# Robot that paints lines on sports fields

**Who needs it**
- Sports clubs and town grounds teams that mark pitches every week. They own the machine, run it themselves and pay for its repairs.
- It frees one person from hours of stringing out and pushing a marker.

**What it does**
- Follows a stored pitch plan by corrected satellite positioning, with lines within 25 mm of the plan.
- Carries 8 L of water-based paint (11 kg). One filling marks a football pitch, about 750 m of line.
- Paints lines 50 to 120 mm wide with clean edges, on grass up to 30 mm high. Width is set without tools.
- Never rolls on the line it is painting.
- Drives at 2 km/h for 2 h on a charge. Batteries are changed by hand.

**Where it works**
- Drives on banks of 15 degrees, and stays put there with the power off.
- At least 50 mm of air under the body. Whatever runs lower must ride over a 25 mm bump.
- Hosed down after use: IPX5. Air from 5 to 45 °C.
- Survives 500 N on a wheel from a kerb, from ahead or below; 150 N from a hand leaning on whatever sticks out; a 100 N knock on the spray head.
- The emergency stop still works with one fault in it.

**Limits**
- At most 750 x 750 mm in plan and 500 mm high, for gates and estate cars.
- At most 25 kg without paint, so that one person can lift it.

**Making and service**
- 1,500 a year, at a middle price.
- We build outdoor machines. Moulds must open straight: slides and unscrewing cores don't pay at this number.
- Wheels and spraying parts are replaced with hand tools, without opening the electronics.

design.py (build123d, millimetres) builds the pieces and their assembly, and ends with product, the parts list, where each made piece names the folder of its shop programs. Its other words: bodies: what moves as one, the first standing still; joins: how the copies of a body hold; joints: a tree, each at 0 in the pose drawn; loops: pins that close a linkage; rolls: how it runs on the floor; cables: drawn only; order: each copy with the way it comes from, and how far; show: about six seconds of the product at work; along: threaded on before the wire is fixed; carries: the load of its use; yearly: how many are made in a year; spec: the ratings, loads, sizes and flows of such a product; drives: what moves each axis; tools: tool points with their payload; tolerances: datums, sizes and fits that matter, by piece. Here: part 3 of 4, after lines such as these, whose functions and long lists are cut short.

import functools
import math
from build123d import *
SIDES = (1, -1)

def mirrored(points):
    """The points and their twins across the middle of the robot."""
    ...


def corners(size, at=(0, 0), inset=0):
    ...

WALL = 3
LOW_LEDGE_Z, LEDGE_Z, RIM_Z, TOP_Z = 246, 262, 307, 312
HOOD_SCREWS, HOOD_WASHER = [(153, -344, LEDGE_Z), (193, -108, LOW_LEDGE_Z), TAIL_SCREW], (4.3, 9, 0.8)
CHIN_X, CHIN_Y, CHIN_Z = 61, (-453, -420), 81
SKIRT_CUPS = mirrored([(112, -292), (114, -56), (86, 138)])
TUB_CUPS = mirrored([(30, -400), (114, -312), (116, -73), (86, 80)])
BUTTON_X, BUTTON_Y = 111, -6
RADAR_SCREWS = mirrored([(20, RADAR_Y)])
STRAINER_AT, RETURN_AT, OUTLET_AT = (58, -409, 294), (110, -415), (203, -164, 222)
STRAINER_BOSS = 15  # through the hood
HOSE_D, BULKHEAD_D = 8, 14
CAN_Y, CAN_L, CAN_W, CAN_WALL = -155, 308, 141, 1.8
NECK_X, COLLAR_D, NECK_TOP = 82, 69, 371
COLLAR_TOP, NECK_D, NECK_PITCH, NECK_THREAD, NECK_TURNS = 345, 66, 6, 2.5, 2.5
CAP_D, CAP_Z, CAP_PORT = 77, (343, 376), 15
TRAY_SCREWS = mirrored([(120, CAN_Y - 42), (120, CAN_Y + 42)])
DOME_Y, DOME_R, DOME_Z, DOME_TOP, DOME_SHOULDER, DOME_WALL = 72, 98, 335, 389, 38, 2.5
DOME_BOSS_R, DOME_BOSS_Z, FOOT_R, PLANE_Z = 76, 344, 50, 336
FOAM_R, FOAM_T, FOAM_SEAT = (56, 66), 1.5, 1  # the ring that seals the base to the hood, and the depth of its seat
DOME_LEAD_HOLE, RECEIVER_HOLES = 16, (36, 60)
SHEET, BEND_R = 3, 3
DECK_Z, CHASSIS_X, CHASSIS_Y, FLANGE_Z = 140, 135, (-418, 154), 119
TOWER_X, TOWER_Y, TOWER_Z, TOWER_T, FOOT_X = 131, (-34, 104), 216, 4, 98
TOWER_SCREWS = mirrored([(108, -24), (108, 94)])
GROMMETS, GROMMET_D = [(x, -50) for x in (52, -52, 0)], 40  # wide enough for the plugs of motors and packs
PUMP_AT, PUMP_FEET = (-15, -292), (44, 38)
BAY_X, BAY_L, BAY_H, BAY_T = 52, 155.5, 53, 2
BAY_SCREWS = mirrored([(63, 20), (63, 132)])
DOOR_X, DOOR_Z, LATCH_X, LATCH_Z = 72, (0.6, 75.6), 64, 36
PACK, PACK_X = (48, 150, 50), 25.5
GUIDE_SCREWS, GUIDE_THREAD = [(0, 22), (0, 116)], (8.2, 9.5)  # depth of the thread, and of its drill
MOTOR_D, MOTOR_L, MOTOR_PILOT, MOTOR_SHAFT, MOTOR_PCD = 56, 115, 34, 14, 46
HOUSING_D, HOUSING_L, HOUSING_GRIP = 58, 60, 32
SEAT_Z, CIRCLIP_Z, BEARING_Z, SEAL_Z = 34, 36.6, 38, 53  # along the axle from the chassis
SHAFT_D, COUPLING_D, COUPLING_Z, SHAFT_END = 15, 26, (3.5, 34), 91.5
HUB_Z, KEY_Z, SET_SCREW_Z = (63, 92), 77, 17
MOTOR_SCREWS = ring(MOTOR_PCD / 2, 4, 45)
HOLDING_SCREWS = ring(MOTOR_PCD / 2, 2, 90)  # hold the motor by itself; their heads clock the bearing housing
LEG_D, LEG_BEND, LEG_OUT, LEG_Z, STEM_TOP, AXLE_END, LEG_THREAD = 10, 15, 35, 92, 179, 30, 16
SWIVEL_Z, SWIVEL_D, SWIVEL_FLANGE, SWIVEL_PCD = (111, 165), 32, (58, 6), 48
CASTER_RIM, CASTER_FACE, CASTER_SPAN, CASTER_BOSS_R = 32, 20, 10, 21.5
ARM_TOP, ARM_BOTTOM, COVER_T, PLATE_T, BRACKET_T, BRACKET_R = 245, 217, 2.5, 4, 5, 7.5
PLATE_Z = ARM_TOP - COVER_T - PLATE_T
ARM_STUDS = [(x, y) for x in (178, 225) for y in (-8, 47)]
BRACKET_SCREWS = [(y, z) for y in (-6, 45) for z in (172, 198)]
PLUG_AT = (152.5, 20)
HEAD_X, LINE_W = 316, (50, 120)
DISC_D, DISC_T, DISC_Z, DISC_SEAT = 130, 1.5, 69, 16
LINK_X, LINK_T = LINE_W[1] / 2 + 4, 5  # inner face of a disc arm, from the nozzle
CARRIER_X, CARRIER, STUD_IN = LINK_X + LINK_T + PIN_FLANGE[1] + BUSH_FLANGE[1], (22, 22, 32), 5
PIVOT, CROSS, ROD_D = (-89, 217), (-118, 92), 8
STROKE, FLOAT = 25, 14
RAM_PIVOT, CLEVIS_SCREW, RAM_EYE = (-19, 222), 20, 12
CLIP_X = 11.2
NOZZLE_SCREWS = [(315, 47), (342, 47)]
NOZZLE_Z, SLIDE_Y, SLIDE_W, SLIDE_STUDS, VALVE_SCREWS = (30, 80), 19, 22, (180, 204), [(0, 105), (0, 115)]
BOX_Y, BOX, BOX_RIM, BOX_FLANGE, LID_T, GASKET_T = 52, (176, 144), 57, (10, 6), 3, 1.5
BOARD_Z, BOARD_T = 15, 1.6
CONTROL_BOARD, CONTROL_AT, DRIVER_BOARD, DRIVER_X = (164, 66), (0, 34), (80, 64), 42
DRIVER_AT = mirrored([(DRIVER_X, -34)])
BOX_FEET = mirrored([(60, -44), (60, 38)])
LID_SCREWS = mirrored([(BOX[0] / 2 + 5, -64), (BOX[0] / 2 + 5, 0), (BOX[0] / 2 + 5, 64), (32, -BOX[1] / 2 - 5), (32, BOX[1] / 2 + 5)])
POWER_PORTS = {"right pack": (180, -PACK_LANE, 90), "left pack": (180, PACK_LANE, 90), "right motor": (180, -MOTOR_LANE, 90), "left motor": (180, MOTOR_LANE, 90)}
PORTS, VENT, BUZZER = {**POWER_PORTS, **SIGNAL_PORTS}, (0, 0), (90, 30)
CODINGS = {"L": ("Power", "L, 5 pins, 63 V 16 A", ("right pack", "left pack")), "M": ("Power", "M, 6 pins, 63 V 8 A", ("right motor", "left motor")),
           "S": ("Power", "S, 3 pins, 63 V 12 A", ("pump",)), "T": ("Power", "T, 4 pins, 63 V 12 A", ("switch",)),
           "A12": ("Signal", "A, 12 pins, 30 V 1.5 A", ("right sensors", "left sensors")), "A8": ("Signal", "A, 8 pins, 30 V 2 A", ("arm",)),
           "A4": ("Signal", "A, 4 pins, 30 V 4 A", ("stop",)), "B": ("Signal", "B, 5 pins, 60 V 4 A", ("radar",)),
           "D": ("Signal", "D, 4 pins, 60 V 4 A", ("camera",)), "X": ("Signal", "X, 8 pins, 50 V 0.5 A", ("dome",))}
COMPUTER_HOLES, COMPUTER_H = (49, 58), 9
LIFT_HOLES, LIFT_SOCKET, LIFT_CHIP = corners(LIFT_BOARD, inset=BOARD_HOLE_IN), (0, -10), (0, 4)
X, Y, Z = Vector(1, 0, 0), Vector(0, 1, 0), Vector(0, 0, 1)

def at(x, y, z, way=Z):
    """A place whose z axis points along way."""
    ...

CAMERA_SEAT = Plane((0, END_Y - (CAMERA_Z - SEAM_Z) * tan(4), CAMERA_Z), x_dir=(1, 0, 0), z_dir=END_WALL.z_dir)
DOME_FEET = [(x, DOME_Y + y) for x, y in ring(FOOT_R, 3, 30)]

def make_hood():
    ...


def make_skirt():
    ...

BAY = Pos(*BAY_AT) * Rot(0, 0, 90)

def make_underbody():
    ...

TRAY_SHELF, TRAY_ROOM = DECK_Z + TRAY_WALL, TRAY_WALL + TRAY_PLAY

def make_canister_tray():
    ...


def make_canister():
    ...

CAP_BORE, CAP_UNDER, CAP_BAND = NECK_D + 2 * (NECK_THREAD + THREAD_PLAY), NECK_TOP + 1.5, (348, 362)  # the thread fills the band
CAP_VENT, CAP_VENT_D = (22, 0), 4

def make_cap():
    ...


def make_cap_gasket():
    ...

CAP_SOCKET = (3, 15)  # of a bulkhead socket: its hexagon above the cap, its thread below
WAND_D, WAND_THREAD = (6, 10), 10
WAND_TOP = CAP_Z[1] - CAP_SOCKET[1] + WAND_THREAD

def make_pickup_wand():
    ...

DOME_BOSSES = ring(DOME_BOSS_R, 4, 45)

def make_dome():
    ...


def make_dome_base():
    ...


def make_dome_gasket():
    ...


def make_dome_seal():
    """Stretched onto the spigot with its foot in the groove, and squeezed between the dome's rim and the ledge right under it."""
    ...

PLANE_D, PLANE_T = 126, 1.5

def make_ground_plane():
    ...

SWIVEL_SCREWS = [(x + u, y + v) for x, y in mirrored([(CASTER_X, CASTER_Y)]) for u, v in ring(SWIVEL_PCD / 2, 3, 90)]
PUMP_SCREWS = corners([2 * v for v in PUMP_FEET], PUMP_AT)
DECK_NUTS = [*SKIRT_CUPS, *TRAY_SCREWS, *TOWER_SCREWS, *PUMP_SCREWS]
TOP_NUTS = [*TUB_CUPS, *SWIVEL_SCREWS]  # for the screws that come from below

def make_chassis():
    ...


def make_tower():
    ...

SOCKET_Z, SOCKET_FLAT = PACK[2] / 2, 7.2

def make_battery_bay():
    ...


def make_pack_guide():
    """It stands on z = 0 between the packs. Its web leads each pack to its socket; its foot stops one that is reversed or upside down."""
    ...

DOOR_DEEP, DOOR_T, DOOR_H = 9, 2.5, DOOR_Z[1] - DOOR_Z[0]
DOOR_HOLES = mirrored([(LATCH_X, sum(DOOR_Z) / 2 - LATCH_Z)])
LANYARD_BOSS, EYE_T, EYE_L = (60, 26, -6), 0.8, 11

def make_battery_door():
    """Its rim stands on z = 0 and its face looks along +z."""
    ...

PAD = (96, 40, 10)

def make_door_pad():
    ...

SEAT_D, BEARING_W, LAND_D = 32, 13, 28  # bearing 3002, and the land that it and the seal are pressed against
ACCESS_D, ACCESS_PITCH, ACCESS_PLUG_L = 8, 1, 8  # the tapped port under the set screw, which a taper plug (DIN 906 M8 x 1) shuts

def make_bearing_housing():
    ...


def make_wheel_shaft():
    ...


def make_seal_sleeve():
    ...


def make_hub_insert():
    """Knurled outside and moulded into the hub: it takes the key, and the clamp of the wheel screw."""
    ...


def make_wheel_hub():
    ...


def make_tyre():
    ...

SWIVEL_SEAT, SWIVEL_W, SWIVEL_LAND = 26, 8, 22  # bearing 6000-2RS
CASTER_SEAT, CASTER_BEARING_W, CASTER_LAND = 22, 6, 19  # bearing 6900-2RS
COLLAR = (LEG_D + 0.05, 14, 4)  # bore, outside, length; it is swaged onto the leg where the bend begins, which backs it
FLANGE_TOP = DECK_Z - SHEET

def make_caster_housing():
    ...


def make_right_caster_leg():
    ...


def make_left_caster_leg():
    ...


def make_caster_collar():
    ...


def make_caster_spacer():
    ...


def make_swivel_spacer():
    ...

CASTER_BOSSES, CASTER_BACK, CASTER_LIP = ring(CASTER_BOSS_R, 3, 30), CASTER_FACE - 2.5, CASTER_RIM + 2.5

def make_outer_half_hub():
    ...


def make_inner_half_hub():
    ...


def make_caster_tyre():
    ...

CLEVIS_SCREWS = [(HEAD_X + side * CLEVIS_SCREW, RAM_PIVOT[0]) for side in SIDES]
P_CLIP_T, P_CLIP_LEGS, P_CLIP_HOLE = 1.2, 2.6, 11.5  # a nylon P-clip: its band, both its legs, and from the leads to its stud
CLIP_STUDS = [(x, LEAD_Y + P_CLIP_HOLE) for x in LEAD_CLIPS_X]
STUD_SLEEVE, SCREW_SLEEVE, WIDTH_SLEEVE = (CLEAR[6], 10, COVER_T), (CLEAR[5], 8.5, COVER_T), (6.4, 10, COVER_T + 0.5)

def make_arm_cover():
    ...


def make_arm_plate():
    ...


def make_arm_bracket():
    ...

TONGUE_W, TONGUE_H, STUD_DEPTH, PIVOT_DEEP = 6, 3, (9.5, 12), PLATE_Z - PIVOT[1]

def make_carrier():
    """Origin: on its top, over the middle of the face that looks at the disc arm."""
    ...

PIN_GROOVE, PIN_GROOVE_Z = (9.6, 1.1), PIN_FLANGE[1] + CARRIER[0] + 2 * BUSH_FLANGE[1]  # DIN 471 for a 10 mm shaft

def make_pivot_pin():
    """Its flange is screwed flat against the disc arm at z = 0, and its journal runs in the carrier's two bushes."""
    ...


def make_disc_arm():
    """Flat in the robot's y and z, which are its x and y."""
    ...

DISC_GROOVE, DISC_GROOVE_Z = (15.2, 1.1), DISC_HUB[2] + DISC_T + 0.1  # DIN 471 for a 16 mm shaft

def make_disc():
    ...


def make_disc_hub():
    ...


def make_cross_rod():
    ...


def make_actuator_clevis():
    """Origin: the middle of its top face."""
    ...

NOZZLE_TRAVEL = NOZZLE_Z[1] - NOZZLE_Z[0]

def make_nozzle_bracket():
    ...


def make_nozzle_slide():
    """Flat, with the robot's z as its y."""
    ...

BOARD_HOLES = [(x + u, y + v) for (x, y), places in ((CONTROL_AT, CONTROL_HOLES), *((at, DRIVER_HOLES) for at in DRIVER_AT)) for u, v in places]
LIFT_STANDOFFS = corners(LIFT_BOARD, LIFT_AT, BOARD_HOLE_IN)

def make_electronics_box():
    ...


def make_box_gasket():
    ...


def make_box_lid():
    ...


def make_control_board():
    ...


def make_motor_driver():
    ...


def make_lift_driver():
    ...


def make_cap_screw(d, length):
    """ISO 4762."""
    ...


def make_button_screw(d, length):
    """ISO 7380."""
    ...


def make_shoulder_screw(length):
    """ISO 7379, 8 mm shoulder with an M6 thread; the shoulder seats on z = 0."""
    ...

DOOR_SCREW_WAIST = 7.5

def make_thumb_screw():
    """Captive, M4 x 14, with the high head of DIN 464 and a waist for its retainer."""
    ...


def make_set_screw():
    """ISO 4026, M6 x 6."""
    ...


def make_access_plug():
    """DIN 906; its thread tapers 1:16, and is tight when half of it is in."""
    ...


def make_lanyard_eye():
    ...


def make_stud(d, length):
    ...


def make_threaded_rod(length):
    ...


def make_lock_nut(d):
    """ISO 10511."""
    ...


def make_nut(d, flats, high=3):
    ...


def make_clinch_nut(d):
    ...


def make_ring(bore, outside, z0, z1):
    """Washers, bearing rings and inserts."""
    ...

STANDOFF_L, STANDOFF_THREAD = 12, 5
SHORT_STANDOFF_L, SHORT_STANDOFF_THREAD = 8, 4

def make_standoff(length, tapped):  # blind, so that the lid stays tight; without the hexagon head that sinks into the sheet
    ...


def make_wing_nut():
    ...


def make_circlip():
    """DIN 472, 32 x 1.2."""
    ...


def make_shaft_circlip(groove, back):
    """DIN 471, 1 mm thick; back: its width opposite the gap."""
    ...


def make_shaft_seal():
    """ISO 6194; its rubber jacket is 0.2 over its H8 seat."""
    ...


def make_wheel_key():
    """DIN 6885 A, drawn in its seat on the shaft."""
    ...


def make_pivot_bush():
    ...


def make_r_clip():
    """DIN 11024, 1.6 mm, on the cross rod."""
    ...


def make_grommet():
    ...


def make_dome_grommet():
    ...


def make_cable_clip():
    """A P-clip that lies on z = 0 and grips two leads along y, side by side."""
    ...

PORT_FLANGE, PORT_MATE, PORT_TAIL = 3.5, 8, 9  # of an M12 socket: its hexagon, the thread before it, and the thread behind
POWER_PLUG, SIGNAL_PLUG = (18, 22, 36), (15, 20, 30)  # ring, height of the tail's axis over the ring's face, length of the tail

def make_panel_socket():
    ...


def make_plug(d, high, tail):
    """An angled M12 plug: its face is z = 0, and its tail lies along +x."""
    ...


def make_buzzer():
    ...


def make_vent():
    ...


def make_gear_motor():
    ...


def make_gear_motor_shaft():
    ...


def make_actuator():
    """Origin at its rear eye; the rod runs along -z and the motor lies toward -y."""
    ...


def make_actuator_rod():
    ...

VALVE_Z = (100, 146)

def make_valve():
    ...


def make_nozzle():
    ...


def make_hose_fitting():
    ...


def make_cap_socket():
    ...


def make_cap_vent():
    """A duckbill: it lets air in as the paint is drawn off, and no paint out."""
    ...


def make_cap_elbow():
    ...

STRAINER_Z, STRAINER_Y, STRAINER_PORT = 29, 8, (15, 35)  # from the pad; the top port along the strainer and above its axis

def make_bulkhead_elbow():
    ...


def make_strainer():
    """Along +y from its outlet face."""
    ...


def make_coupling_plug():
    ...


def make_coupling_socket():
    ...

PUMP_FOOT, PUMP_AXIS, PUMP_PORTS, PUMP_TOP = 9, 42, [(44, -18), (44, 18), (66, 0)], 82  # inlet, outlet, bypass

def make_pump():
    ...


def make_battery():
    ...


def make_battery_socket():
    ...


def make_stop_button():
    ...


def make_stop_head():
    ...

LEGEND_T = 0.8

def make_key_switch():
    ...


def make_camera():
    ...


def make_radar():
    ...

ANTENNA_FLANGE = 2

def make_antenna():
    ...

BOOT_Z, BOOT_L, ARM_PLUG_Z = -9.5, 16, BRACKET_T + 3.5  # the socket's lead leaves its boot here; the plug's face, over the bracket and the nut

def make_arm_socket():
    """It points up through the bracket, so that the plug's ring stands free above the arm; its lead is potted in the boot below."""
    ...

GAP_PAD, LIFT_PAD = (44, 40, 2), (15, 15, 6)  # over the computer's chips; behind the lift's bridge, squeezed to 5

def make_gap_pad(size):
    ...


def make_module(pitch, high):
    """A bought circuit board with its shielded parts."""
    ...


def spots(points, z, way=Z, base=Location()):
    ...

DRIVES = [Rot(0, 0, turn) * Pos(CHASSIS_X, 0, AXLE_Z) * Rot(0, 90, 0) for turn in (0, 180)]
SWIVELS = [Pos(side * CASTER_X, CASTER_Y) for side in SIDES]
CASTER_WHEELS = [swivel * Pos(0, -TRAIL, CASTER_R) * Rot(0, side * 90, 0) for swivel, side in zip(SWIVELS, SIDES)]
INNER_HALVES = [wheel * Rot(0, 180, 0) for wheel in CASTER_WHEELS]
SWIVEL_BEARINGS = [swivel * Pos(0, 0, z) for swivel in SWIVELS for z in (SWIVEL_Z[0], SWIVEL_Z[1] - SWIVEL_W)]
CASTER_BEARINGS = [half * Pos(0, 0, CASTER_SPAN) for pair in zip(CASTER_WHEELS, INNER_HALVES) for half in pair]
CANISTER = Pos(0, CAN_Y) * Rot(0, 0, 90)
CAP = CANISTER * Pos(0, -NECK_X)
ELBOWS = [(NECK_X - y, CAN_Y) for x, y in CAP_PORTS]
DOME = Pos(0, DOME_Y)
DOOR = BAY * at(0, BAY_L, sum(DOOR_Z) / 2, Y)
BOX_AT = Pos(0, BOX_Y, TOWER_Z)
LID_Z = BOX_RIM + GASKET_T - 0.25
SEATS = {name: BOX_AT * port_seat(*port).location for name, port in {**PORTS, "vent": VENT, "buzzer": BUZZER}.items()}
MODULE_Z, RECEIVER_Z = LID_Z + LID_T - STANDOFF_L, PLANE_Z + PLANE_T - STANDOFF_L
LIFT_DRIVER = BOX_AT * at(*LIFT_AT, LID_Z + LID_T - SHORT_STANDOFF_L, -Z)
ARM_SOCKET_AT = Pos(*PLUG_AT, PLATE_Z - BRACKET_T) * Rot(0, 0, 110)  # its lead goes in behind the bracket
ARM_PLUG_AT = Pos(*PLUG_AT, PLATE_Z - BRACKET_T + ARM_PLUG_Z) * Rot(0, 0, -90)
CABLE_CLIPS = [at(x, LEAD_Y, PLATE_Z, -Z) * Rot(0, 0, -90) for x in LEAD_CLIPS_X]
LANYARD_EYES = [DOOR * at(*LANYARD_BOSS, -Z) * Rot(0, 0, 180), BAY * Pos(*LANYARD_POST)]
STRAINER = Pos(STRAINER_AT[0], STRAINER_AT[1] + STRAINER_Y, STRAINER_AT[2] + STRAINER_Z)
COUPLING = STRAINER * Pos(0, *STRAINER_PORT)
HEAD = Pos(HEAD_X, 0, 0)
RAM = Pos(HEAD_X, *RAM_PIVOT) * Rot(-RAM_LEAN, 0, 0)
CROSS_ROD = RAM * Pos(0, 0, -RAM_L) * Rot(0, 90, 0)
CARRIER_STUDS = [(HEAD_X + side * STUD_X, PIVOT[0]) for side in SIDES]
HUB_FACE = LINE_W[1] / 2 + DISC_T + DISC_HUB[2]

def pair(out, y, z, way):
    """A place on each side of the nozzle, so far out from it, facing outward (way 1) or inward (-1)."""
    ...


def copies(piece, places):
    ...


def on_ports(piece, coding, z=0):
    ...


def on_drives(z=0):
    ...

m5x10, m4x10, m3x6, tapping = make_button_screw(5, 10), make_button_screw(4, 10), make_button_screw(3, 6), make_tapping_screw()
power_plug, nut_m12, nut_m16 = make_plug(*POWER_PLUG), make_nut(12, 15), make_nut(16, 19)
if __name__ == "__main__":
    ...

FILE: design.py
    m6x12, large_m6, signal_plug, panel_socket = make_button_screw(6, 12), make_ring(6.4, 18, 0, 1.6), make_plug(*SIGNAL_PLUG), make_panel_socket()
    m5x12, clinch_m5, wing_nut, nut_m14 = make_button_screw(5, 12), make_clinch_nut(5), make_wing_nut(), make_nut(BULKHEAD_D, 17)
    assembly = Compound(children=[
        Location() * make_chassis(),  # Chassis-1
        *copies(clinch_m5, spots(DECK_NUTS, FLANGE_TOP, -Z)),  # Deck nut
        *copies(clinch_m5, spots(TOP_NUTS, DECK_Z)),  # Top nut
        *copies(make_grommet(), spots(GROMMETS, DECK_Z)),  # Grommet
        Location() * make_underbody(),  # Underbody-1
        *copies(m5x10, spots(TUB_CUPS, FLANGE_TOP - WALL, -Z)),  # Underbody screw with nylon patch
        Pos(0, 0, CHIN_Z + WALL) * make_radar(),  # Obstacle radar-1
        *copies(make_button_screw(3, 8), spots(RADAR_SCREWS, CHIN_Z, -Z)),  # Radar screw with nylon patch
        Location() * make_skirt(),  # Skirt-1
        *copies(m5x10, spots(SKIRT_CUPS, DECK_Z + WALL)),  # Skirt screw with nylon patch
        *copies(make_ring(4, 5, -8, 0), [Pos(x, y, z - WALL) for x, y, z in mirrored(HOOD_SCREWS)]),  # Hood insert
        Location() * make_hood(),  # Hood-1
        *copies(make_ring(*HOOD_WASHER[:2], 0, HOOD_WASHER[2]), [Pos(*p) for p in mirrored(HOOD_SCREWS)]),  # Hood washer
        *copies(m4x10, [Pos(x, y, z + HOOD_WASHER[2]) for x, y, z in mirrored(HOOD_SCREWS)]),  # Hood screw with nylon patch

        *copies(make_gear_motor(), DRIVES),  # Wheel gear motor
        *copies(make_gear_motor_shaft(), DRIVES),  # Wheel gear motor shaft
        *copies(make_cap_screw(4, 10), [place for drive in DRIVES for place in spots(HOLDING_SCREWS, 0, Z, drive)]),  # Holding screw with thread lock
        *copies(make_bearing_housing(), DRIVES),  # Bearing housing
        *copies(make_cap_screw(5, 45), [place for drive in DRIVES for place in spots(MOTOR_SCREWS, HOUSING_GRIP, Z, drive)]),  # Motor screw with thread lock
        *copies(make_wheel_shaft(), DRIVES),  # Wheel shaft
        *copies(make_set_screw(), [drive * at(MOTOR_SHAFT / 2 + 6 - 0.01, 0, SET_SCREW_Z, X) for drive in DRIVES]),  # Coupling set screw with thread lock
        *copies(make_access_plug(), [drive * at(HOUSING_D / 2 + ACCESS_PLUG_L / 2, 0, SET_SCREW_Z, X) for drive in DRIVES]),  # Access plug
        *copies(make_ring(SHAFT_D, 20.4, 0, BEARING_W), on_drives(BEARING_Z)),  # Wheel bearing inner ring
        *copies(make_ring(21, SEAT_D, 0, BEARING_W), on_drives(BEARING_Z)),  # Wheel bearing outer ring
        *copies(make_circlip(), on_drives(CIRCLIP_Z + 0.08)),  # Circlip
        *copies(make_shaft_seal(), on_drives(SEAL_Z)),  # Shaft seal
        *copies(make_seal_sleeve(), on_drives(BEARING_Z + BEARING_W)),  # Seal sleeve
        *copies(make_wheel_key(), on_drives(KEY_Z)),  # Wheel key
        *copies(make_hub_insert(), DRIVES),  # Hub insert
        *copies(make_wheel_hub(), DRIVES),  # Wheel hub
        *copies(make_tyre(), DRIVES),  # Tyre
        *copies(large_m6, on_drives(HUB_Z[1])),  # Wheel washer
        *copies(m6x12, on_drives(HUB_Z[1] + 1.6)),  # Wheel screw with thread lock

        *copies(make_caster_housing(), SWIVELS),  # Caster housing
        *copies(m5x12, spots(SWIVEL_SCREWS, FLANGE_TOP - SWIVEL_FLANGE[1], -Z)),  # Caster housing screw with thread lock
        *copies(make_ring(LEG_D, 15.1, 0, SWIVEL_W), SWIVEL_BEARINGS),  # Swivel bearing inner ring
        *copies(make_ring(15.7, SWIVEL_SEAT, 0, SWIVEL_W), SWIVEL_BEARINGS),  # Swivel bearing outer ring
        SWIVELS[0] * make_right_caster_leg(),  # Right caster leg-1
        SWIVELS[1] * make_left_caster_leg(),  # Left caster leg-1
        *copies(make_caster_collar(), [p for s, w in zip(SWIVELS, CASTER_WHEELS) for p in (s * Pos(0, 0, SWIVEL_Z[0] - COLLAR[2]), w * Pos(0, 0, CASTER_SPAN + CASTER_BEARING_W))]),  # Caster collar
        *copies(make_swivel_spacer(), [swivel * Pos(0, 0, SWIVEL_Z[0] + SWIVEL_W) for swivel in SWIVELS]),  # Swivel spacer
        *copies(make_caster_spacer(), [wheel * Pos(0, 0, -CASTER_SPAN) for wheel in CASTER_WHEELS]),  # Caster spacer
        *copies(make_lock_nut(LEG_D), [p for s, w in zip(SWIVELS, INNER_HALVES) for p in (s * Pos(0, 0, SWIVEL_Z[1]), w * Pos(0, 0, CASTER_SPAN + CASTER_BEARING_W))]),  # Caster nut
        *copies(make_ring(LEG_D, 13.8, 0, CASTER_BEARING_W), CASTER_BEARINGS),  # Caster bearing inner ring
        *copies(make_ring(14.4, CASTER_SEAT, 0, CASTER_BEARING_W), CASTER_BEARINGS),  # Caster bearing outer ring
        *copies(make_outer_half_hub(), CASTER_WHEELS),  # Outer half hub
        *copies(make_inner_half_hub(), INNER_HALVES),  # Inner half hub
        *copies(make_caster_tyre(), CASTER_WHEELS),  # Caster tyre
        *copies(tapping, [place for half in INNER_HALVES for place in spots(CASTER_BOSSES, 3, Z, half)]),  # Half hub screw

        BAY * make_battery_bay(),  # Battery bay-1
        *copies(clinch_m5, spots(BAY_SCREWS, BAY_T, Z, BAY)),  # Bay nut
        *copies(m5x10, spots(BAY_SCREWS, -WALL, -Z, BAY)),  # Bay screw with nylon patch
        BAY * make_pack_guide(),  # Pack guide-1
        *copies(m4x10, spots(GUIDE_SCREWS, -WALL, -Z, BAY)),  # Guide screw with nylon patch
        *copies(make_clinch_nut(4), [BAY * at(side * LATCH_X, BAY_L - BAY_T, LATCH_Z, -Y) for side in SIDES]),  # Door nut
        *copies(make_battery_socket(), [BAY * at(side * PACK_X, BAY_T, SOCKET_Z, Y) for side in SIDES]),  # Battery socket
        *copies(nut_m16, [BAY * at(side * PACK_X, 0, SOCKET_Z, -Y) for side in SIDES]),  # Battery socket nut
        *copies(make_battery(), [BAY * Pos(side * PACK_X, BAY_T + 3) for side in SIDES]),  # Battery
        DOOR * make_battery_door(),  # Battery door-1
        DOOR * Pos(0, sum(DOOR_Z) / 2 - SOCKET_Z, DOOR_DEEP - DOOR_T - PAD[2]) * make_door_pad(),  # Door pad-1
        *copies(make_thumb_screw(), spots(DOOR_HOLES, DOOR_DEEP, Z, DOOR)),  # Door screw
        *copies(make_ring(3, 6.5, 0, 0.8), spots(DOOR_HOLES, DOOR_DEEP - DOOR_SCREW_WAIST, Z, DOOR)),  # Door screw retainer
        *copies(make_lanyard_eye(), LANYARD_EYES),  # Lanyard eye
        *copies(tapping, [eye * Pos(0, 0, EYE_T) for eye in LANYARD_EYES]),  # Lanyard screw

        Location() * make_tower(),  # Tower-1
        *copies(m5x10, spots(TOWER_SCREWS, DECK_Z + TOWER_T)),  # Tower screw with thread lock
        *copies(clinch_m5, [at(TOWER_X - TOWER_T, y, z, -X) for y, z in BRACKET_SCREWS]),  # Tower nut
        BOX_AT * make_electronics_box(),  # Electronics box-1
        *copies(m5x10, spots(BOX_FEET, -TOWER_T, -Z, BOX_AT)),  # Box screw with thread lock
        *on_ports(panel_socket, "L"),  # Power socket L
        *on_ports(panel_socket, "M"),  # Power socket M
        *on_ports(panel_socket, "S"),  # Power socket S
        *on_ports(panel_socket, "T"),  # Power socket T
        *on_ports(panel_socket, "A12"),  # Signal socket A12
        *on_ports(panel_socket, "A8"),  # Signal socket A8
        *on_ports(panel_socket, "A4"),  # Signal socket A4
        *on_ports(panel_socket, "B"),  # Signal socket B
        *on_ports(panel_socket, "D"),  # Signal socket D
        *on_ports(panel_socket, "X"),  # Signal socket X
        SEATS["buzzer"] * make_buzzer(),  # Buzzer-1
        *copies(nut_m12, [SEATS[name] * at(0, 0, -WALL, -Z) for name in (*PORTS, "buzzer")]),  # Panel nut
        SEATS["vent"] * make_vent(),  # Breather vent-1
        SEATS["vent"] * at(0, 0, -WALL, -Z) * nut_m12,  # Gland nut-1
        *on_ports(power_plug, "L", PORT_FLANGE),  # Power plug L
        *on_ports(power_plug, "M", PORT_FLANGE),  # Power plug M
        *on_ports(signal_plug, "S", PORT_FLANGE),  # Power plug S
        *on_ports(signal_plug, "T", PORT_FLANGE),  # Power plug T
        *on_ports(signal_plug, "A12", PORT_FLANGE),  # Signal plug A12
        *on_ports(signal_plug, "A8", PORT_FLANGE),  # Signal plug A8
        *on_ports(signal_plug, "A4", PORT_FLANGE),  # Signal plug A4
        *on_ports(signal_plug, "B", PORT_FLANGE),  # Signal plug B
        *on_ports(signal_plug, "D", PORT_FLANGE),  # Signal plug D
        *on_ports(signal_plug, "X", PORT_FLANGE),  # Signal plug X
        BOX_AT * Pos(*CONTROL_AT, BOARD_Z) * make_control_board(),  # Control board-1
        *copies(make_motor_driver(), spots(DRIVER_AT, BOARD_Z, Z, BOX_AT)),  # Motor driver
        *copies(m3x6, spots(BOARD_HOLES, BOARD_Z + BOARD_T, Z, BOX_AT)),  # Board screw with nylon patch
        BOX_AT * Pos(0, 0, BOX_RIM) * make_box_gasket(),  # Box gasket-1
        BOX_AT * Pos(0, 0, LID_Z) * make_box_lid(),  # Box lid-1
        *copies(m4x10, spots(LID_SCREWS, LID_Z + LID_T, Z, BOX_AT)),  # Lid screw with nylon patch
        *copies(make_standoff(STANDOFF_L, STANDOFF_THREAD), [*spots(corners(COMPUTER_HOLES), LID_Z + LID_T, -Z, BOX_AT), *spots(corners(RECEIVER_HOLES), PLANE_Z + PLANE_T, -Z, DOME)]),  # Standoff
        BOX_AT * at(0, 0, LID_Z, -Z) * make_gap_pad(GAP_PAD),  # Gap pad-1
        *copies(make_standoff(SHORT_STANDOFF_L, SHORT_STANDOFF_THREAD), spots(LIFT_STANDOFFS, LID_Z + LID_T, -Z, BOX_AT)),  # Short standoff
        LIFT_DRIVER * Pos(*LIFT_CHIP, LID_T - SHORT_STANDOFF_L) * make_gap_pad(LIFT_PAD),  # Lift gap pad-1
        LIFT_DRIVER * make_lift_driver(),  # Lift driver-1
        BOX_AT * Pos(0, 0, MODULE_Z - BOARD_T) * make_module(COMPUTER_HOLES, COMPUTER_H),  # Navigation computer-1
        DOME * at(0, 0, RECEIVER_Z, -Z) * make_module(RECEIVER_HOLES, 7),  # RTK receiver-1
        *copies(make_button_screw(3, 5), [*spots(corners(COMPUTER_HOLES), MODULE_Z - BOARD_T, -Z, BOX_AT), *spots(corners(RECEIVER_HOLES), RECEIVER_Z - BOARD_T, -Z, DOME), *spots(LIFT_HOLES, BOARD_T, Z, LIFT_DRIVER)]),  # Module screw with nylon patch

        DOME * make_dome_base(),  # Dome base-1
        DOME * Pos(0, 0, TOP_Z + FOAM_SEAT - FOAM_T) * make_dome_gasket(),  # Dome gasket-1
        DOME * Pos(0, 0, TOP_Z) * make_dome_grommet(),  # Dome grommet-1
        DOME * make_dome_seal(),  # Dome seal-1
        DOME * make_dome(),  # Dome-1
        DOME * Pos(0, 0, PLANE_Z) * make_ground_plane(),  # Ground plane-1
        DOME * Pos(0, 0, PLANE_Z + PLANE_T) * make_antenna(),  # GNSS antenna-1
        *copies(tapping, spots(DOME_FEET, PLANE_Z + PLANE_T + ANTENNA_FLANGE)),  # Antenna screw
        *copies(tapping, spots(DOME_BOSSES, DOME_BOSS_Z - DOME_WALL, -Z, DOME)),  # Dome screw
        *copies(tapping, spots(DOME_FEET, TOP_Z - WALL, -Z)),  # Dome base screw
        Pos(BUTTON_X, BUTTON_Y, TOP_Z) * make_stop_button(),  # Emergency stop body-1
        Pos(BUTTON_X, BUTTON_Y, TOP_Z) * make_stop_head(),  # Emergency stop head-1
        at(BUTTON_X, BUTTON_Y, TOP_Z - WALL, -Z) * nut_m16,  # Emergency stop nut-1
        Pos(-BUTTON_X, BUTTON_Y, TOP_Z) * make_ring(16.2, 38, 0, LEGEND_T),  # Main switch disc-1
        Pos(-BUTTON_X, BUTTON_Y, TOP_Z + LEGEND_T) * make_key_switch(),  # Main switch-1
        at(-BUTTON_X, BUTTON_Y, TOP_Z - WALL, -Z) * nut_m16,  # Main switch nut-1
        CAMERA_SEAT.offset(-WALL).location * make_camera(),  # Camera-1
        CAMERA_SEAT.location * nut_m12,  # Camera nut-1

        Location() * make_canister_tray(),  # Canister tray-1
        *copies(m5x10, spots(TRAY_SCREWS, TRAY_SHELF)),  # Tray screw with nylon patch
        CANISTER * make_canister(),  # Canister-1
        CAP * make_cap(),  # Cap-1
        CAP * Pos(0, 0, NECK_TOP - 0.5) * make_cap_gasket(),  # Cap gasket-1
        CAP * Pos(*CAP_VENT, CAP_Z[1]) * make_cap_vent(),  # Cap vent-1
        *copies(make_cap_socket(), spots(ELBOWS, CAP_Z[1])),  # Cap socket
        *copies(nut_m14, spots(ELBOWS, CAP_UNDER, -Z)),  # Cap socket nut
        Pos(*ELBOWS[0], WAND_TOP) * make_pickup_wand(),  # Pickup wand-1
        *copies(make_cap_elbow(), spots(ELBOWS, CAP_Z[1] + CAP_SOCKET[0])),  # Cap elbow
        Pos(*STRAINER_AT) * make_bulkhead_elbow(),  # Bulkhead elbow-1
        at(*STRAINER_AT[:2], STRAINER_AT[2] - STRAINER_BOSS, -Z) * nut_m14,  # Bulkhead nut-1
        STRAINER * make_strainer(),  # Strainer-1
        COUPLING * make_coupling_plug(),  # Quick coupling plug-1
        COUPLING * make_coupling_socket(),  # Quick coupling socket-1
        Pos(*PUMP_AT, DECK_Z) * make_pump(),  # Paint pump-1
        *copies(make_button_screw(5, 16), spots(PUMP_SCREWS, DECK_Z + PUMP_FOOT)),  # Pump screw with nylon patch

        Location() * make_arm_bracket(),  # Arm bracket-1
        *copies(m5x12, [at(TOWER_X + BRACKET_T, y, z, X) for y, z in BRACKET_SCREWS]),  # Bracket screw with thread lock
        *copies(make_stud(6, 25), spots(ARM_STUDS, PLATE_Z - BRACKET_T)),  # Arm stud
        ARM_SOCKET_AT * make_arm_socket(),  # Arm socket-1
        Pos(*PLUG_AT, PLATE_Z) * nut_m12,  # Arm socket nut-1
        ARM_PLUG_AT * signal_plug,  # Arm plug-1
        Location() * make_arm_plate(),  # Arm plate-1
        *copies(make_stud(4, 14), spots(CLIP_STUDS, PLATE_Z + PLATE_T, -Z)),  # Clip stud
        *copies(make_cable_clip(), CABLE_CLIPS),  # Cable clip
        *copies(make_lock_nut(4), spots(CLIP_STUDS, PLATE_Z - P_CLIP_LEGS, -Z)),  # Clip nut
        Location() * make_arm_cover(),  # Arm cover-1
        *copies(make_ring(*STUD_SLEEVE[:2], 0, STUD_SLEEVE[2]), spots(ARM_STUDS, ARM_TOP - COVER_T)),  # Stud sleeve
        *copies(make_ring(*SCREW_SLEEVE[:2], 0, SCREW_SLEEVE[2]), spots([*CLEVIS_SCREWS, *NOZZLE_SCREWS], ARM_TOP - COVER_T)),  # Screw sleeve
        *copies(wing_nut, spots(ARM_STUDS, ARM_TOP)),  # Arm wing nut
        *copies(make_cap_screw(5, 16), spots(CLEVIS_SCREWS, ARM_TOP)),  # Clevis screw with nylon patch
        *copies(make_cap_screw(5, 12), spots(NOZZLE_SCREWS, ARM_TOP)),  # Nozzle bracket screw with nylon patch
        *copies(make_carrier(), [Pos(HEAD_X + side * CARRIER_X, PIVOT[0], PLATE_Z) * Rot(0, 0, 90 - 90 * side) for side in SIDES]),  # Carrier
        *copies(make_threaded_rod(30), spots(CARRIER_STUDS, PLATE_Z + 22)),  # Carrier stud with nylon patch
        *copies(make_ring(*WIDTH_SLEEVE[:2], 0, WIDTH_SLEEVE[2]), spots(CARRIER_STUDS, ARM_TOP - COVER_T)),  # Width sleeve
        *copies(wing_nut, spots(CARRIER_STUDS, ARM_TOP - COVER_T + WIDTH_SLEEVE[2])),  # Width wing nut
        *copies(make_pivot_bush(), [*pair(CARRIER_X, *PIVOT, -1), *pair(CARRIER_X + CARRIER[0], *PIVOT, 1)]),  # Pivot bush
        *copies(make_pivot_pin(), pair(LINK_X + LINK_T, *PIVOT, 1)),  # Pivot pin
        *copies(make_shaft_circlip(PIN_GROOVE[0], 1.8), pair(LINK_X + LINK_T + PIN_GROOVE_Z + 0.1, *PIVOT, 1)),  # Pivot circlip
        *copies(large_m6, pair(LINK_X, *PIVOT, -1)),  # Pivot washer
        *copies(m6x12, pair(LINK_X - 1.6, *PIVOT, -1)),  # Pivot screw with thread lock
        *copies(make_disc_arm(), [at(x, 0, 0, X) for x in (HEAD_X + LINK_X, HEAD_X - LINK_X - LINK_T)]),  # Disc arm
        *copies(make_shoulder_screw(10), pair(LINK_X, 0, DISC_Z, -1)),  # Disc axle
        *copies(make_nut(6, 10, 5.2), pair(LINK_X + LINK_T, 0, DISC_Z, 1)),  # Disc nut with thread lock
        *copies(make_disc_hub(), pair(HUB_FACE, 0, DISC_Z, -1)),  # Disc hub
        *copies(make_disc(), pair(LINE_W[1] / 2, 0, DISC_Z, 1)),  # Disc
        *copies(make_shaft_circlip(DISC_GROOVE[0], 2.2), pair(HUB_FACE - DISC_GROOVE_Z - 0.05, 0, DISC_Z, -1)),  # Disc circlip
        Pos(HEAD_X, RAM_PIVOT[0], PLATE_Z) * make_actuator_clevis(),  # Actuator clevis-1
        at(HEAD_X + 12.5, *RAM_PIVOT, -X) * make_shoulder_screw(25),  # Actuator pin-1
        at(HEAD_X + 12.5, *RAM_PIVOT, X) * make_lock_nut(6),  # Actuator pin nut-1
        RAM * make_actuator(),  # Lift actuator-1
        RAM * make_actuator_rod(),  # Lift actuator rod-1
        CROSS_ROD * make_cross_rod(),  # Cross rod-1
        *copies(make_r_clip(), [CROSS_ROD * Pos(0, 0, side * CLIP_X) for side in SIDES]),  # R clip
        Location() * make_nozzle_bracket(),  # Nozzle bracket-1
        at(HEAD_X, SLIDE_Y + BRACKET_T, 0, -Y) * make_nozzle_slide(),  # Nozzle slide-1
        *copies(make_stud(6, 20), [at(HEAD_X, SLIDE_Y, z, Y) for z in SLIDE_STUDS]),  # Slide stud
        at(HEAD_X, SLIDE_Y + 2 * BRACKET_T, SLIDE_STUDS[1], Y) * wing_nut,  # Height wing nut-1
        HEAD * make_valve(),  # Paint valve-1
        *copies(m4x10, [at(HEAD_X + x, SLIDE_Y + BRACKET_T, z, Y) for x, z in VALVE_SCREWS]),  # Valve screw with thread lock
        HEAD * Pos(0, 0, VALVE_Z[0]) * make_nozzle(),  # Spray nozzle-1
        HEAD * Pos(0, 0, VALVE_Z[1]) * make_hose_fitting(),  # Valve fitting-1
    ])


# ---------------------------------------------------------------- the product

def made(name, material, finish, **more):
    return {name: {"folder": name.lower().replace(" ", "_"), "material": material, "finish": finish, **more}}


def standard(what, *names, finish="stainless steel", material="stainless steel 304"):
    return {name: {"bought": what, "finish": finish, "material": material} for name in names}


def unit(name, what, material, finish, grams, *threads, **more):
    return {name: {"bought": what, "material": material, "finish": finish, "grams": grams, **({"threads": list(threads)} if threads else {}), **more}}


def thread(male, d, pitch, a, b):
    """Along z between two heights, or between two points."""
    return {"male": male, "d": d, "pitch": pitch, "from": list(a) if isinstance(a, tuple) else [0, 0, a], "to": list(b) if isinstance(b, tuple) else [0, 0, b]}


def each(name, *numbers):
    """Copies 1 to n, or those that are listed."""
    return [f"{name}-{k}" for k in (range(1, numbers[0] + 1) if len(numbers) == 1 else numbers)]


def put(names, way=Z, travel=40, **more):
    return {"put": [names] if isinstance(names, str) else names, "from": list(way), "travel": travel, **more}


def first(name):
    return {"put": [name]}


def group(name, *steps):
    return {"group": name, "steps": list(steps)}


def bearing(name, k):
    return [f"{name} bearing inner ring-{k}", f"{name} bearing outer ring-{k}"]


def from_wall(name, seat, way=1):
    """Into the box's wall, from outside (way 1) or from within (-1)."""
    return put(name, Plane(SEATS[seat]).z_dir * way, 14)


WHITE, BLACK, POWDER_BLACK, STEEL, ALU = "#f2f2f0 plastic", "#202022 plastic", "#2c2c2e paint", "stainless steel", "aluminium"
ZINC = {"finish": "zinc steel", "material": "steel"}  # clinch parts are hardened, to be harder than their sheet
HARD_STAINLESS = {"material": "stainless steel 420"}  # the arm's clinch studs stand in the wet under stainless nuts; hardened, as two of their sheets are S355
GEAR_MOTOR = "flat brushless planetary gear motor 56 mm, 24 V, 60 W, 50:1, 60 rpm, 7 N m, with Hall sensors, magnetic encoder and spring-applied brake 0.3 N m, 24 V 5 W, IP67"
WHEEL_BEARING = "double-row angular contact ball bearing 3002-2RS, 15 x 32 x 13, stainless"
SWIVEL_BEARING, CASTER_BEARING = "deep groove ball bearing 6000-2RS, 10 x 26 x 8, stainless", "deep groove ball bearing 6900-2RS, 10 x 22 x 6, stainless"
ACTUATOR = "electric linear actuator 24 V, 150 N, 15 mm/s, stroke 25, self-locking, holds 750 N at rest, eyes 8 mm, with limit switches, potentiometer, suppression capacitor and rod wiper, IP66"
STOP = "emergency stop button 16 mm, 29 mm head, twist release, 2 NC, IP65"
KEY_SWITCH, CAMERA = "main switch, rotary, 16 mm, 30 V 2 A, with 0.1 W LED and legend disc, IP65", "camera module 5 V 1 W, M12 barrel, IP67"
CAP_BULKHEAD = "bulkhead socket M14 x 1, M10 x 1 inside at both ends, with face seal and nut"
BULKHEAD = "bulkhead elbow M14 x 1, push-in for 8 mm tube to M10 x 1, with face seal and nut"
QUICK = "quick coupling for 8 mm hose, M10 x 1, acetal, stainless latch spring, sealed by an EPDM O-ring from vacuum to 8 bar"
ARM_SOCKET = "M12 A panel socket, 8 pins, 30 V 2 A, with potted angled lead and nut, IP67"
PACK_SOCKET = "blind-mate battery socket 16 mm with flat, 3 contacts floating 1 mm, 20 A, IP67"
PORT_THREADS, PLUG_THREAD = (thread(True, 12, 1, 0, -PORT_TAIL), thread(True, 12, 1, PORT_FLANGE, PORT_FLANGE + PORT_MATE)), thread(False, 12, 1, 0, PORT_MATE)
M12_NUT, M14_NUT, M16_NUT = (thread(False, d, 1, 0, 3) for d in (12, BULKHEAD_D, 16))

PIECES = {
    **made("Hood", "ASA", WHITE), **made("Skirt", "ASA", WHITE), **made("Underbody", "ASA", BLACK),
    **made("Chassis", "structural steel S355", "grey paint"), **made("Tower", "aluminium 5052-H32", ALU), **made("Battery bay", "aluminium 5052-H32", ALU),
    **made("Battery door", "ASA", BLACK), **made("Door pad", "foam", "black foam"), **made("Pack guide", "aluminium 6063-T6", ALU),
    **made("Bearing housing", "aluminium 6061-T6", ALU), **made("Wheel shaft", "stainless steel 303", STEEL),
    **made("Hub insert", "stainless steel 303", STEEL), **made("Seal sleeve", "stainless steel 303", STEEL),
    **made("Wheel hub", "PA6-GF30", "#a4a6a8 plastic"), **made("Tyre", "rubber EPDM", "black rubber"),
    **made("Caster housing", "aluminium 6061-T6", ALU), **made("Right caster leg", "alloy steel 42CrMo4", "zinc steel"), **made("Left caster leg", "alloy steel 42CrMo4", "zinc steel"),
    **made("Caster collar", "stainless steel 304", STEEL), **made("Caster spacer", "stainless steel 303", STEEL), **made("Swivel spacer", "stainless steel 303", STEEL),
    **made("Outer half hub", "PA6-GF30", "#38383a plastic"), **made("Inner half hub", "PA6-GF30", "#38383a plastic"), **made("Caster tyre", "rubber EPDM", "black rubber"),
    **made("Electronics box", "aluminium A380", ALU), **made("Box gasket", "rubber EPDM", "black rubber"), **made("Box lid", "aluminium 5052-H32", ALU),
    **made("Control board", "FR4", "green"), **made("Motor driver", "FR4", "green"), **made("Lift driver", "FR4", "green"),
    **made("Dome", "ASA", "#e0e0e0 plastic"), **made("Dome base", "ASA", "#303032 plastic"), **made("Dome seal", "silicone", "#77787a rubber"), **made("Dome gasket", "foam", "black foam"),
    **made("Ground plane", "aluminium 5052-H32", ALU),
    **made("Canister tray", "PP", "#d8d8d8 plastic"), **made("Canister", "HDPE", "#e2e2e0 plastic"),
    **made("Cap", "PP", "#e8eaea plastic"), **made("Cap gasket", "rubber EPDM", "black rubber"), **made("Pickup wand", "stainless steel 304", STEEL, threads=[thread(True, 10, 1, 0, -WAND_THREAD)]),
    **made("Arm bracket", "structural steel S355", POWDER_BLACK), **made("Arm plate", "aluminium 6061-T6", ALU), **made("Arm cover", "ASA", WHITE),
    **made("Carrier", "aluminium 6061-T6", ALU, threads=[thread(False, 6, 1, (STUD_IN, 0, 0), (STUD_IN, 0, -STUD_DEPTH[0]))]),
    **made("Actuator clevis", "aluminium 6061-T6", ALU), **made("Pivot pin", "stainless steel 303", STEEL),
    **made("Disc arm", "aluminium 6061-T6", POWDER_BLACK), **made("Disc", "stainless steel 304", STEEL),
    **made("Disc hub", "acetal (POM)", BLACK), **made("Cross rod", "stainless steel 420", STEEL),
    **made("Nozzle bracket", "structural steel S355", POWDER_BLACK), **made("Nozzle slide", "structural steel S355", POWDER_BLACK),

    **standard("ISO7380 M5x10", "Underbody screw with nylon patch", "Skirt screw with nylon patch", "Bay screw with nylon patch", "Tower screw with thread lock", "Box screw with thread lock", "Tray screw with nylon patch"),
    **standard("ISO7380 M5x12", "Bracket screw with thread lock", "Caster housing screw with thread lock"),
    **standard("ISO7380 M5x16", "Pump screw with nylon patch"), **standard("ISO7380 M6x12", "Wheel screw with thread lock", "Pivot screw with thread lock"),
    **standard("ISO7380 M4x10", "Hood screw with nylon patch", "Lid screw with nylon patch", "Valve screw with thread lock", "Guide screw with nylon patch"),
    **standard("ISO7380 M3x8", "Radar screw with nylon patch"), **standard("ISO4762 M4x10", "Holding screw with thread lock"), **standard("ISO4026 M6x6", "Coupling set screw with thread lock"),
    **standard("ISO7380 M3x6", "Board screw with nylon patch"), **standard("ISO7380 M3x5", "Module screw with nylon patch"), **standard("ISO4762 M5x45", "Motor screw with thread lock"),
    **standard("ISO4762 M5x16", "Clevis screw with nylon patch", finish="dark grey steel"), **standard("ISO4762 M5x12", "Nozzle bracket screw with nylon patch", finish="dark grey steel"),
    **standard("TAPPING 3.5x13", "Half hub screw", "Antenna screw", "Dome screw", "Dome base screw", "Lanyard screw"),
    **standard("CLINCH M5", "Deck nut", "Top nut", "Tower nut", "Bay nut", **ZINC), **standard("CLINCH M4", "Door nut", **ZINC),
    **standard("STUD M6x25", "Arm stud", **HARD_STAINLESS), **standard("STUD M6x20", "Slide stud", **HARD_STAINLESS), **standard("STUD M4x14", "Clip stud", **HARD_STAINLESS),
    **standard("ROD M6x30", "Carrier stud with nylon patch"),
    **standard("ISO7040 M10", "Caster nut"), **standard("ISO10511 M4", "Clip nut"), **standard("ISO7040 M6", "Actuator pin nut"), **standard("ISO4032 M6", "Disc nut with thread lock"), **standard("ISO7089 M4", "Hood washer"),
    **standard("INSERT M4x8", "Hood insert", finish="brass", material="brass"),
    **unit("Swivel bearing inner ring", SWIVEL_BEARING, "stainless steel 420", STEEL, 5), **unit("Swivel bearing outer ring", SWIVEL_BEARING, "stainless steel 420", STEEL, 14),
    **unit("Caster bearing inner ring", CASTER_BEARING, "stainless steel 420", STEEL, 3), **unit("Caster bearing outer ring", CASTER_BEARING, "stainless steel 420", STEEL, 7),
    **unit("Wheel bearing inner ring", WHEEL_BEARING, "stainless steel 420", STEEL, 14), **unit("Wheel bearing outer ring", WHEEL_BEARING, "stainless steel 420", STEEL, 36),
    **{name: entry for place in ("Wheel", "Pivot") for name, entry in unit(f"{place} washer", "large washer ISO 7093 M6, A2", "stainless steel 304", STEEL, 2.8).items()},
    **unit("Stud sleeve", "compression limiter M6, 6.6 x 10 x 2.5, knurled, A2", "stainless steel 304", STEEL, 0.9),
    **unit("Screw sleeve", "compression limiter M5, 5.5 x 8.5 x 2.5, knurled, A2", "stainless steel 304", STEEL, 0.7),
    **unit("Width sleeve", "spacer sleeve M6, 6.4 x 10 x 3, A2", "stainless steel 304", STEEL, 1.1),
    **unit("Wheel key", "parallel key DIN6885 A 5 x 5 x 25, A4", "stainless steel 316", STEEL, 4.7),
    **unit("Circlip", "bore circlip DIN 472 32 x 1.2, groove 33.7 x 1.3", "spring steel", "blackened spring steel", 2.3, flexible=True),
    **unit("Disc circlip", "shaft circlip DIN 471 16 x 1, groove 15.2 x 1.1, stainless", "stainless spring steel 301", STEEL, 0.8, flexible=True),
    **unit("Pivot circlip", "shaft circlip DIN 471 10 x 1, groove 9.6 x 1.1, stainless", "stainless spring steel 301", STEEL, 0.4, flexible=True),
    **unit("Standoff", "blind clinch standoff for a 4.2 hole, 12 long, thread M3 5 deep, zinc-plated", "steel", "zinc steel", 1, thread(False, 3, 0.5, STANDOFF_L, STANDOFF_L - STANDOFF_THREAD)),
    **unit("Short standoff", "blind clinch standoff for a 4.2 hole, 8 long, thread M3 4 deep, zinc-plated", "steel", "zinc steel", 0.7, thread(False, 3, 0.5, SHORT_STANDOFF_L, SHORT_STANDOFF_L - SHORT_STANDOFF_THREAD)),
    **unit("Gap pad", "thermal gap pad 44 x 40 x 2, 3 W/mK, self-adhesive", "silicone", "grey rubber", 10),
    **unit("Lift gap pad", "thermal gap pad 15 x 15 x 6, 3 W/mK, self-adhesive", "silicone", "grey rubber", 4),
    **unit("Cable clip", "nylon P-clip 7 mm, 10 wide, M4, black", "PA6", BLACK, 0.6),
    **unit("Access plug", "taper screw plug DIN906 M8x1, A2, hexagon socket 4, pre-coated with thread sealant", "stainless steel 304", STEEL, 2.5,
           {**thread(True, ACCESS_D, ACCESS_PITCH, 0, -ACCESS_PLUG_L), "taper": "1:16"}),
    **unit("Shaft seal", "rotary shaft seal 20 x 32 x 7, type A, nbr", "rubber NBR", "black rubber", 8),
    **unit("Grommet", "snap-in cable grommet for a 40 mm hole, 3 mm panel, nylon", "PA6", BLACK, 2, flexible=True),
    **unit("Dome grommet", "membrane grommet for a 16 mm hole, 2.5 mm panel, cable 3 to 5 mm, IP67", "rubber EPDM", "black rubber", 1),

    **{name: entry for coding, (kind, insert, ports) in CODINGS.items() for name, entry in {
        **unit(f"{kind} socket {coding}", f"M12 panel socket, coding {insert}, {'male' if coding == 'L' else 'female'}, with leads, IP67", "brass", "nickel", 16 if ports[0] in POWER_PORTS else 12, *PORT_THREADS),
        **unit(f"{kind} plug {coding}", f"M12 plug, angled, moulded onto its lead, coding {insert}, {'female' if coding == 'L' else 'male'}, IP67", "TPU", BLACK, 26 if ports[0] in POWER_PORTS else 15, PLUG_THREAD),
    }.items()},  # the packs' leads are always live, so their plugs hide their contacts
    **unit("Panel nut", "panel nut M12 x 1, nickel-plated brass", "brass", "nickel", 2, M12_NUT),
    **unit("Buzzer", "panel buzzer M12 x 1, 5 V 30 mA, 90 dB, IP67", "PA6", BLACK, 7, PORT_THREADS[0]),
    **unit("Gland nut", "lock nut M12 x 1.5 for cable glands, nickel-plated brass", "brass", "nickel", 2, thread(False, 12, 1.5, 0, 3)),
    **unit("Breather vent", "membrane vent M12 x 1.5, IP67", "PA6", "grey plastic", 2, thread(True, 12, 1.5, 0, -8)),
    **unit("Door screw", "captive knurled thumb screw M4 x 14, high head 16 x 9.5, A2, with nylon patch", "stainless steel 304", STEEL, 8.6, thread(True, 4, 0.7, -DOOR_SCREW_WAIST - 1, -14)),
    **unit("Door screw retainer", "push-on retaining washer for captive screws M4, 3 x 6.5 x 0.8, nylon", "PA6", "white plastic", 0.03, flexible=True),
    **unit("Lanyard eye", "crimp eye for an M5 screw and 1.2 mm wire rope, A2", "stainless steel 304", STEEL, 0.6),
    **{name: entry for nut in ("Arm", "Width", "Height") for name, entry in unit(f"{nut} wing nut", "wing nut M6, square wings, span 38, A2", "stainless steel 304", STEEL, 13, thread(False, 6, 1, 0, 9)).items()},
    **unit("Disc axle", "shoulder screw 8 x 10, M6, ISO 7379, A2", "stainless steel 304", STEEL, 12, thread(True, 6, 1, 0, -11)),
    **unit("Actuator pin", "shoulder screw 8 x 25, M6, ISO 7379, A2", "stainless steel 304", STEEL, 18, thread(True, 6, 1, 0, -11)),
    **unit("Pivot bush", "flanged plain bush 10 x 12 x 10, flange 18, plastic", "filled pa6 with solid lubricant", "dark grey plastic", 0.7),
    **unit("R clip", "R-clip 1.6 mm, for 6 to 8 mm pin, DIN11024, stainless A2", "stainless spring steel 301", STEEL, 1.3),

    **unit("Wheel gear motor", GEAR_MOTOR, "steel", "dark grey steel", 1650, *(thread(False, 5, 0.8, (*p, -SHEET), (*p, -SHEET - 12)) for p in MOTOR_SCREWS),
           *(thread(False, 4, 0.7, (*p, -SHEET), (*p, -SHEET - 10)) for p in HOLDING_SCREWS)),
    **unit("Wheel gear motor shaft", GEAR_MOTOR, "steel", "steel", 65),
    **unit("Lift actuator", ACTUATOR, "aluminium", "#98999b paint", 380), **unit("Lift actuator rod", ACTUATOR, "aluminium", "#98999b paint", 60),
    **unit("Battery", "lithium-ion battery pack, 7 cells, 25.2 V 3.75 Ah, 95 Wh, 15 A, with protection board, fuse and thermistor, IP65", "PC-ABS", "dark grey plastic", 700),
    **unit("Battery socket", PACK_SOCKET, "PA6", BLACK, 12, thread(True, 16, 1, 0, -14)), **unit("Battery socket nut", PACK_SOCKET, "PA6", BLACK, 1, M16_NUT),
    **unit("Paint pump", "diaphragm pump 24 V 30 W, 1.5 L/min, 4 bar, with bypass valve set to 3 bar, suppression capacitor and rubber feet, sealed motor IP66", "PP", BLACK, 850),
    **unit("Paint valve", "solenoid valve 2/2 for liquids, 24 V 5 W, closed at rest, stainless and EPDM, ports M10 x 1, two M4 inserts, potted coil IP67", "PA6-GF30", BLACK, 160,
           thread(False, 10, 1, VALVE_Z[0], VALVE_Z[0] + 9), thread(False, 10, 1, VALVE_Z[1], VALVE_Z[1] - 9),
           *(thread(False, 4, 0.7, (x, SLIDE_Y, z), (x, SLIDE_Y - 7, z)) for x, z in VALVE_SCREWS)),
    **unit("Spray nozzle", "even flat fan nozzle 110 degrees, 0.25 L/min at 3 bar, with 50-mesh filter and a cap that clamps the fan's direction, M10 x 1", "acetal (POM)", BLACK, 6, thread(True, 10, 1, 0, 7)),
    **unit("Valve fitting", "push-in fitting M10 x 1, 8 mm tube, straight, 10 bar", "stainless steel 316", STEEL, 14, thread(True, 10, 1, 0, -7)),
    **unit("Cap elbow", "push-in elbow M10 x 1, long, 8 mm tube, swivelling, 10 bar", "stainless steel 316", "grey steel", 35, thread(True, 10, 1, 0, -7)),
    **unit("Cap socket", CAP_BULKHEAD, "stainless steel 316", "grey steel", 12, thread(True, BULKHEAD_D, 1, 0, -CAP_SOCKET[1]), thread(False, 10, 1, CAP_SOCKET[0], -CAP_SOCKET[1])),
    **unit("Cap socket nut", CAP_BULKHEAD, "stainless steel 316", "grey steel", 2, M14_NUT),
    **unit("Cap vent", "duckbill vent valve for a 4 mm hole, opens at 10 mbar", "silicone", "#e8eaea rubber", 0.1),
    **unit("Bulkhead elbow", BULKHEAD, "stainless steel 316", "grey steel", 55, thread(True, BULKHEAD_D, 1, 0, -20), thread(True, 10, 1, (0, STRAINER_Y - 1, STRAINER_Z), (0, STRAINER_Y + 7, STRAINER_Z))),
    **unit("Bulkhead nut", BULKHEAD, "stainless steel 316", "grey steel", 2, M14_NUT),
    **unit("Strainer", "line strainer 50 mesh, M10 x 1 ports", "PP", "#7c7d80 plastic", 35, thread(False, 10, 1, (0, 0, 0), (0, 9, 0)),
           thread(False, 10, 1, (0, *STRAINER_PORT), (0, STRAINER_PORT[0], STRAINER_PORT[1] - 9))),
    **unit("Quick coupling plug", QUICK, "acetal (POM)", "#d8d8d8 plastic", 3, thread(True, 10, 1, 0, -7)), **unit("Quick coupling socket", QUICK, "acetal (POM)", "#d8d8d8 plastic", 15),
    **unit("Emergency stop body", STOP, "PA6", "#5a1410 plastic", 10, thread(True, 16, 1, 0, -12)), **unit("Emergency stop head", STOP, "PA6", "#c0281e plastic", 6), **unit("Emergency stop nut", STOP, "PA6", BLACK, 1, M16_NUT),
    **unit("Main switch", KEY_SWITCH, "PA6", "dark grey plastic", 15, thread(True, 16, 1, 0, -12)), **unit("Main switch disc", KEY_SWITCH, "PC", "#e6bc50 plastic", 1), **unit("Main switch nut", KEY_SWITCH, "PA6", BLACK, 1, M16_NUT),
    **unit("Camera", CAMERA, "aluminium", POWDER_BLACK, 30, thread(True, 12, 1, 0, WALL + 5)), **unit("Camera nut", CAMERA, "aluminium", POWDER_BLACK, 1, M12_NUT),
    **unit("Obstacle radar", "obstacle radar module 60 GHz, 0.1 to 5 m, 5 V 1 W, CAN, IP67", "PC", BLACK, 45, *(thread(False, 3, 0.5, (*p, 0), (*p, 7)) for p in RADAR_SCREWS)),
    **unit("GNSS antenna", "multi-band GNSS antenna, active, 5 V, with LTE and 2.4 GHz elements and their leads", "ceramic", "light grey plastic", 170),
    **unit("Navigation computer", "navigation computer module 5 V 6 W, Linux, with CAN and camera input", "FR4", "green plastic", 60),
    **unit("RTK receiver", "RTK GNSS receiver module with LTE, Wi-Fi and Bluetooth, USB, 5 V 2 W, conformally coated", "FR4", "green plastic", 30),
    **unit("Arm socket", ARM_SOCKET, "PA6", BLACK, 14, thread(True, 12, 1, 0, ARM_PLUG_Z + PORT_MATE)), **unit("Arm socket nut", ARM_SOCKET, "PA6", BLACK, 1, M12_NUT),
    **unit("Arm plug", "M12 A plug, angled, moulded onto two leads, 8 pins, 30 V 2 A, IP67", "TPU", BLACK, 15, PLUG_THREAD),
}

BODIES, JOINTS, JOINS, LOOPS = {"frame": ["Chassis-1"]}, [], [], []
DRIVE_STEPS, WHEEL_STEPS, HEAD_STEPS = [], [], []


def joint(name, kind, on, place, axis, members, **more):
    BODIES[name] = members
    JOINTS.append({"name": name, "type": kind, "on": on, "moves": name, "at": list(place), "axis": list(axis), **more})


def join(how, host, *names):
    JOINS.extend([name, host, how] for name in names)


RAM_WAY = Vector(0, RAM_PIVOT[0] - CROSS[0], RAM_PIVOT[1] - CROSS[1]).normalized()
joint("actuator swing", "hinge", "frame", (HEAD_X, *RAM_PIVOT), X, ["Lift actuator-1"])
joint("disc lift", "slide", "actuator swing", (HEAD_X, *CROSS), RAM_WAY, ["Lift actuator rod-1"], range=[0, STROKE])
joint("cross rod", "hinge", "disc lift", (HEAD_X, *CROSS), X, ["Cross rod-1", *each("R clip", 2)])
joint("nozzle height", "slide", "frame", (HEAD_X, SLIDE_Y, SLIDE_STUDS[1]), Z, ["Nozzle slide-1", *each("Slide stud", 2), "Height wing nut-1", "Paint valve-1", *each("Valve screw with thread lock", 2), "Spray nozzle-1", "Valve fitting-1"],
      range=[-NOZZLE_TRAVEL, 0], holds_by=["Height wing nut-1", "Nozzle bracket-1"])
joint("cap", "screw", "frame", (NECK_X, CAN_Y, NECK_TOP), Z, ["Cap-1", "Cap gasket-1", "Cap vent-1", *each("Cap socket", 2), *each("Cap socket nut", 2), *each("Cap elbow", 2), "Pickup wand-1"],
      pitch=NECK_PITCH, range=[0, 360 * NECK_TURNS], comes_out=True)  # both hoses are unplugged first
joint("stop button", "slide", "frame", (BUTTON_X, BUTTON_Y, TOP_Z), -Z, ["Emergency stop head-1"], range=[0, 3])
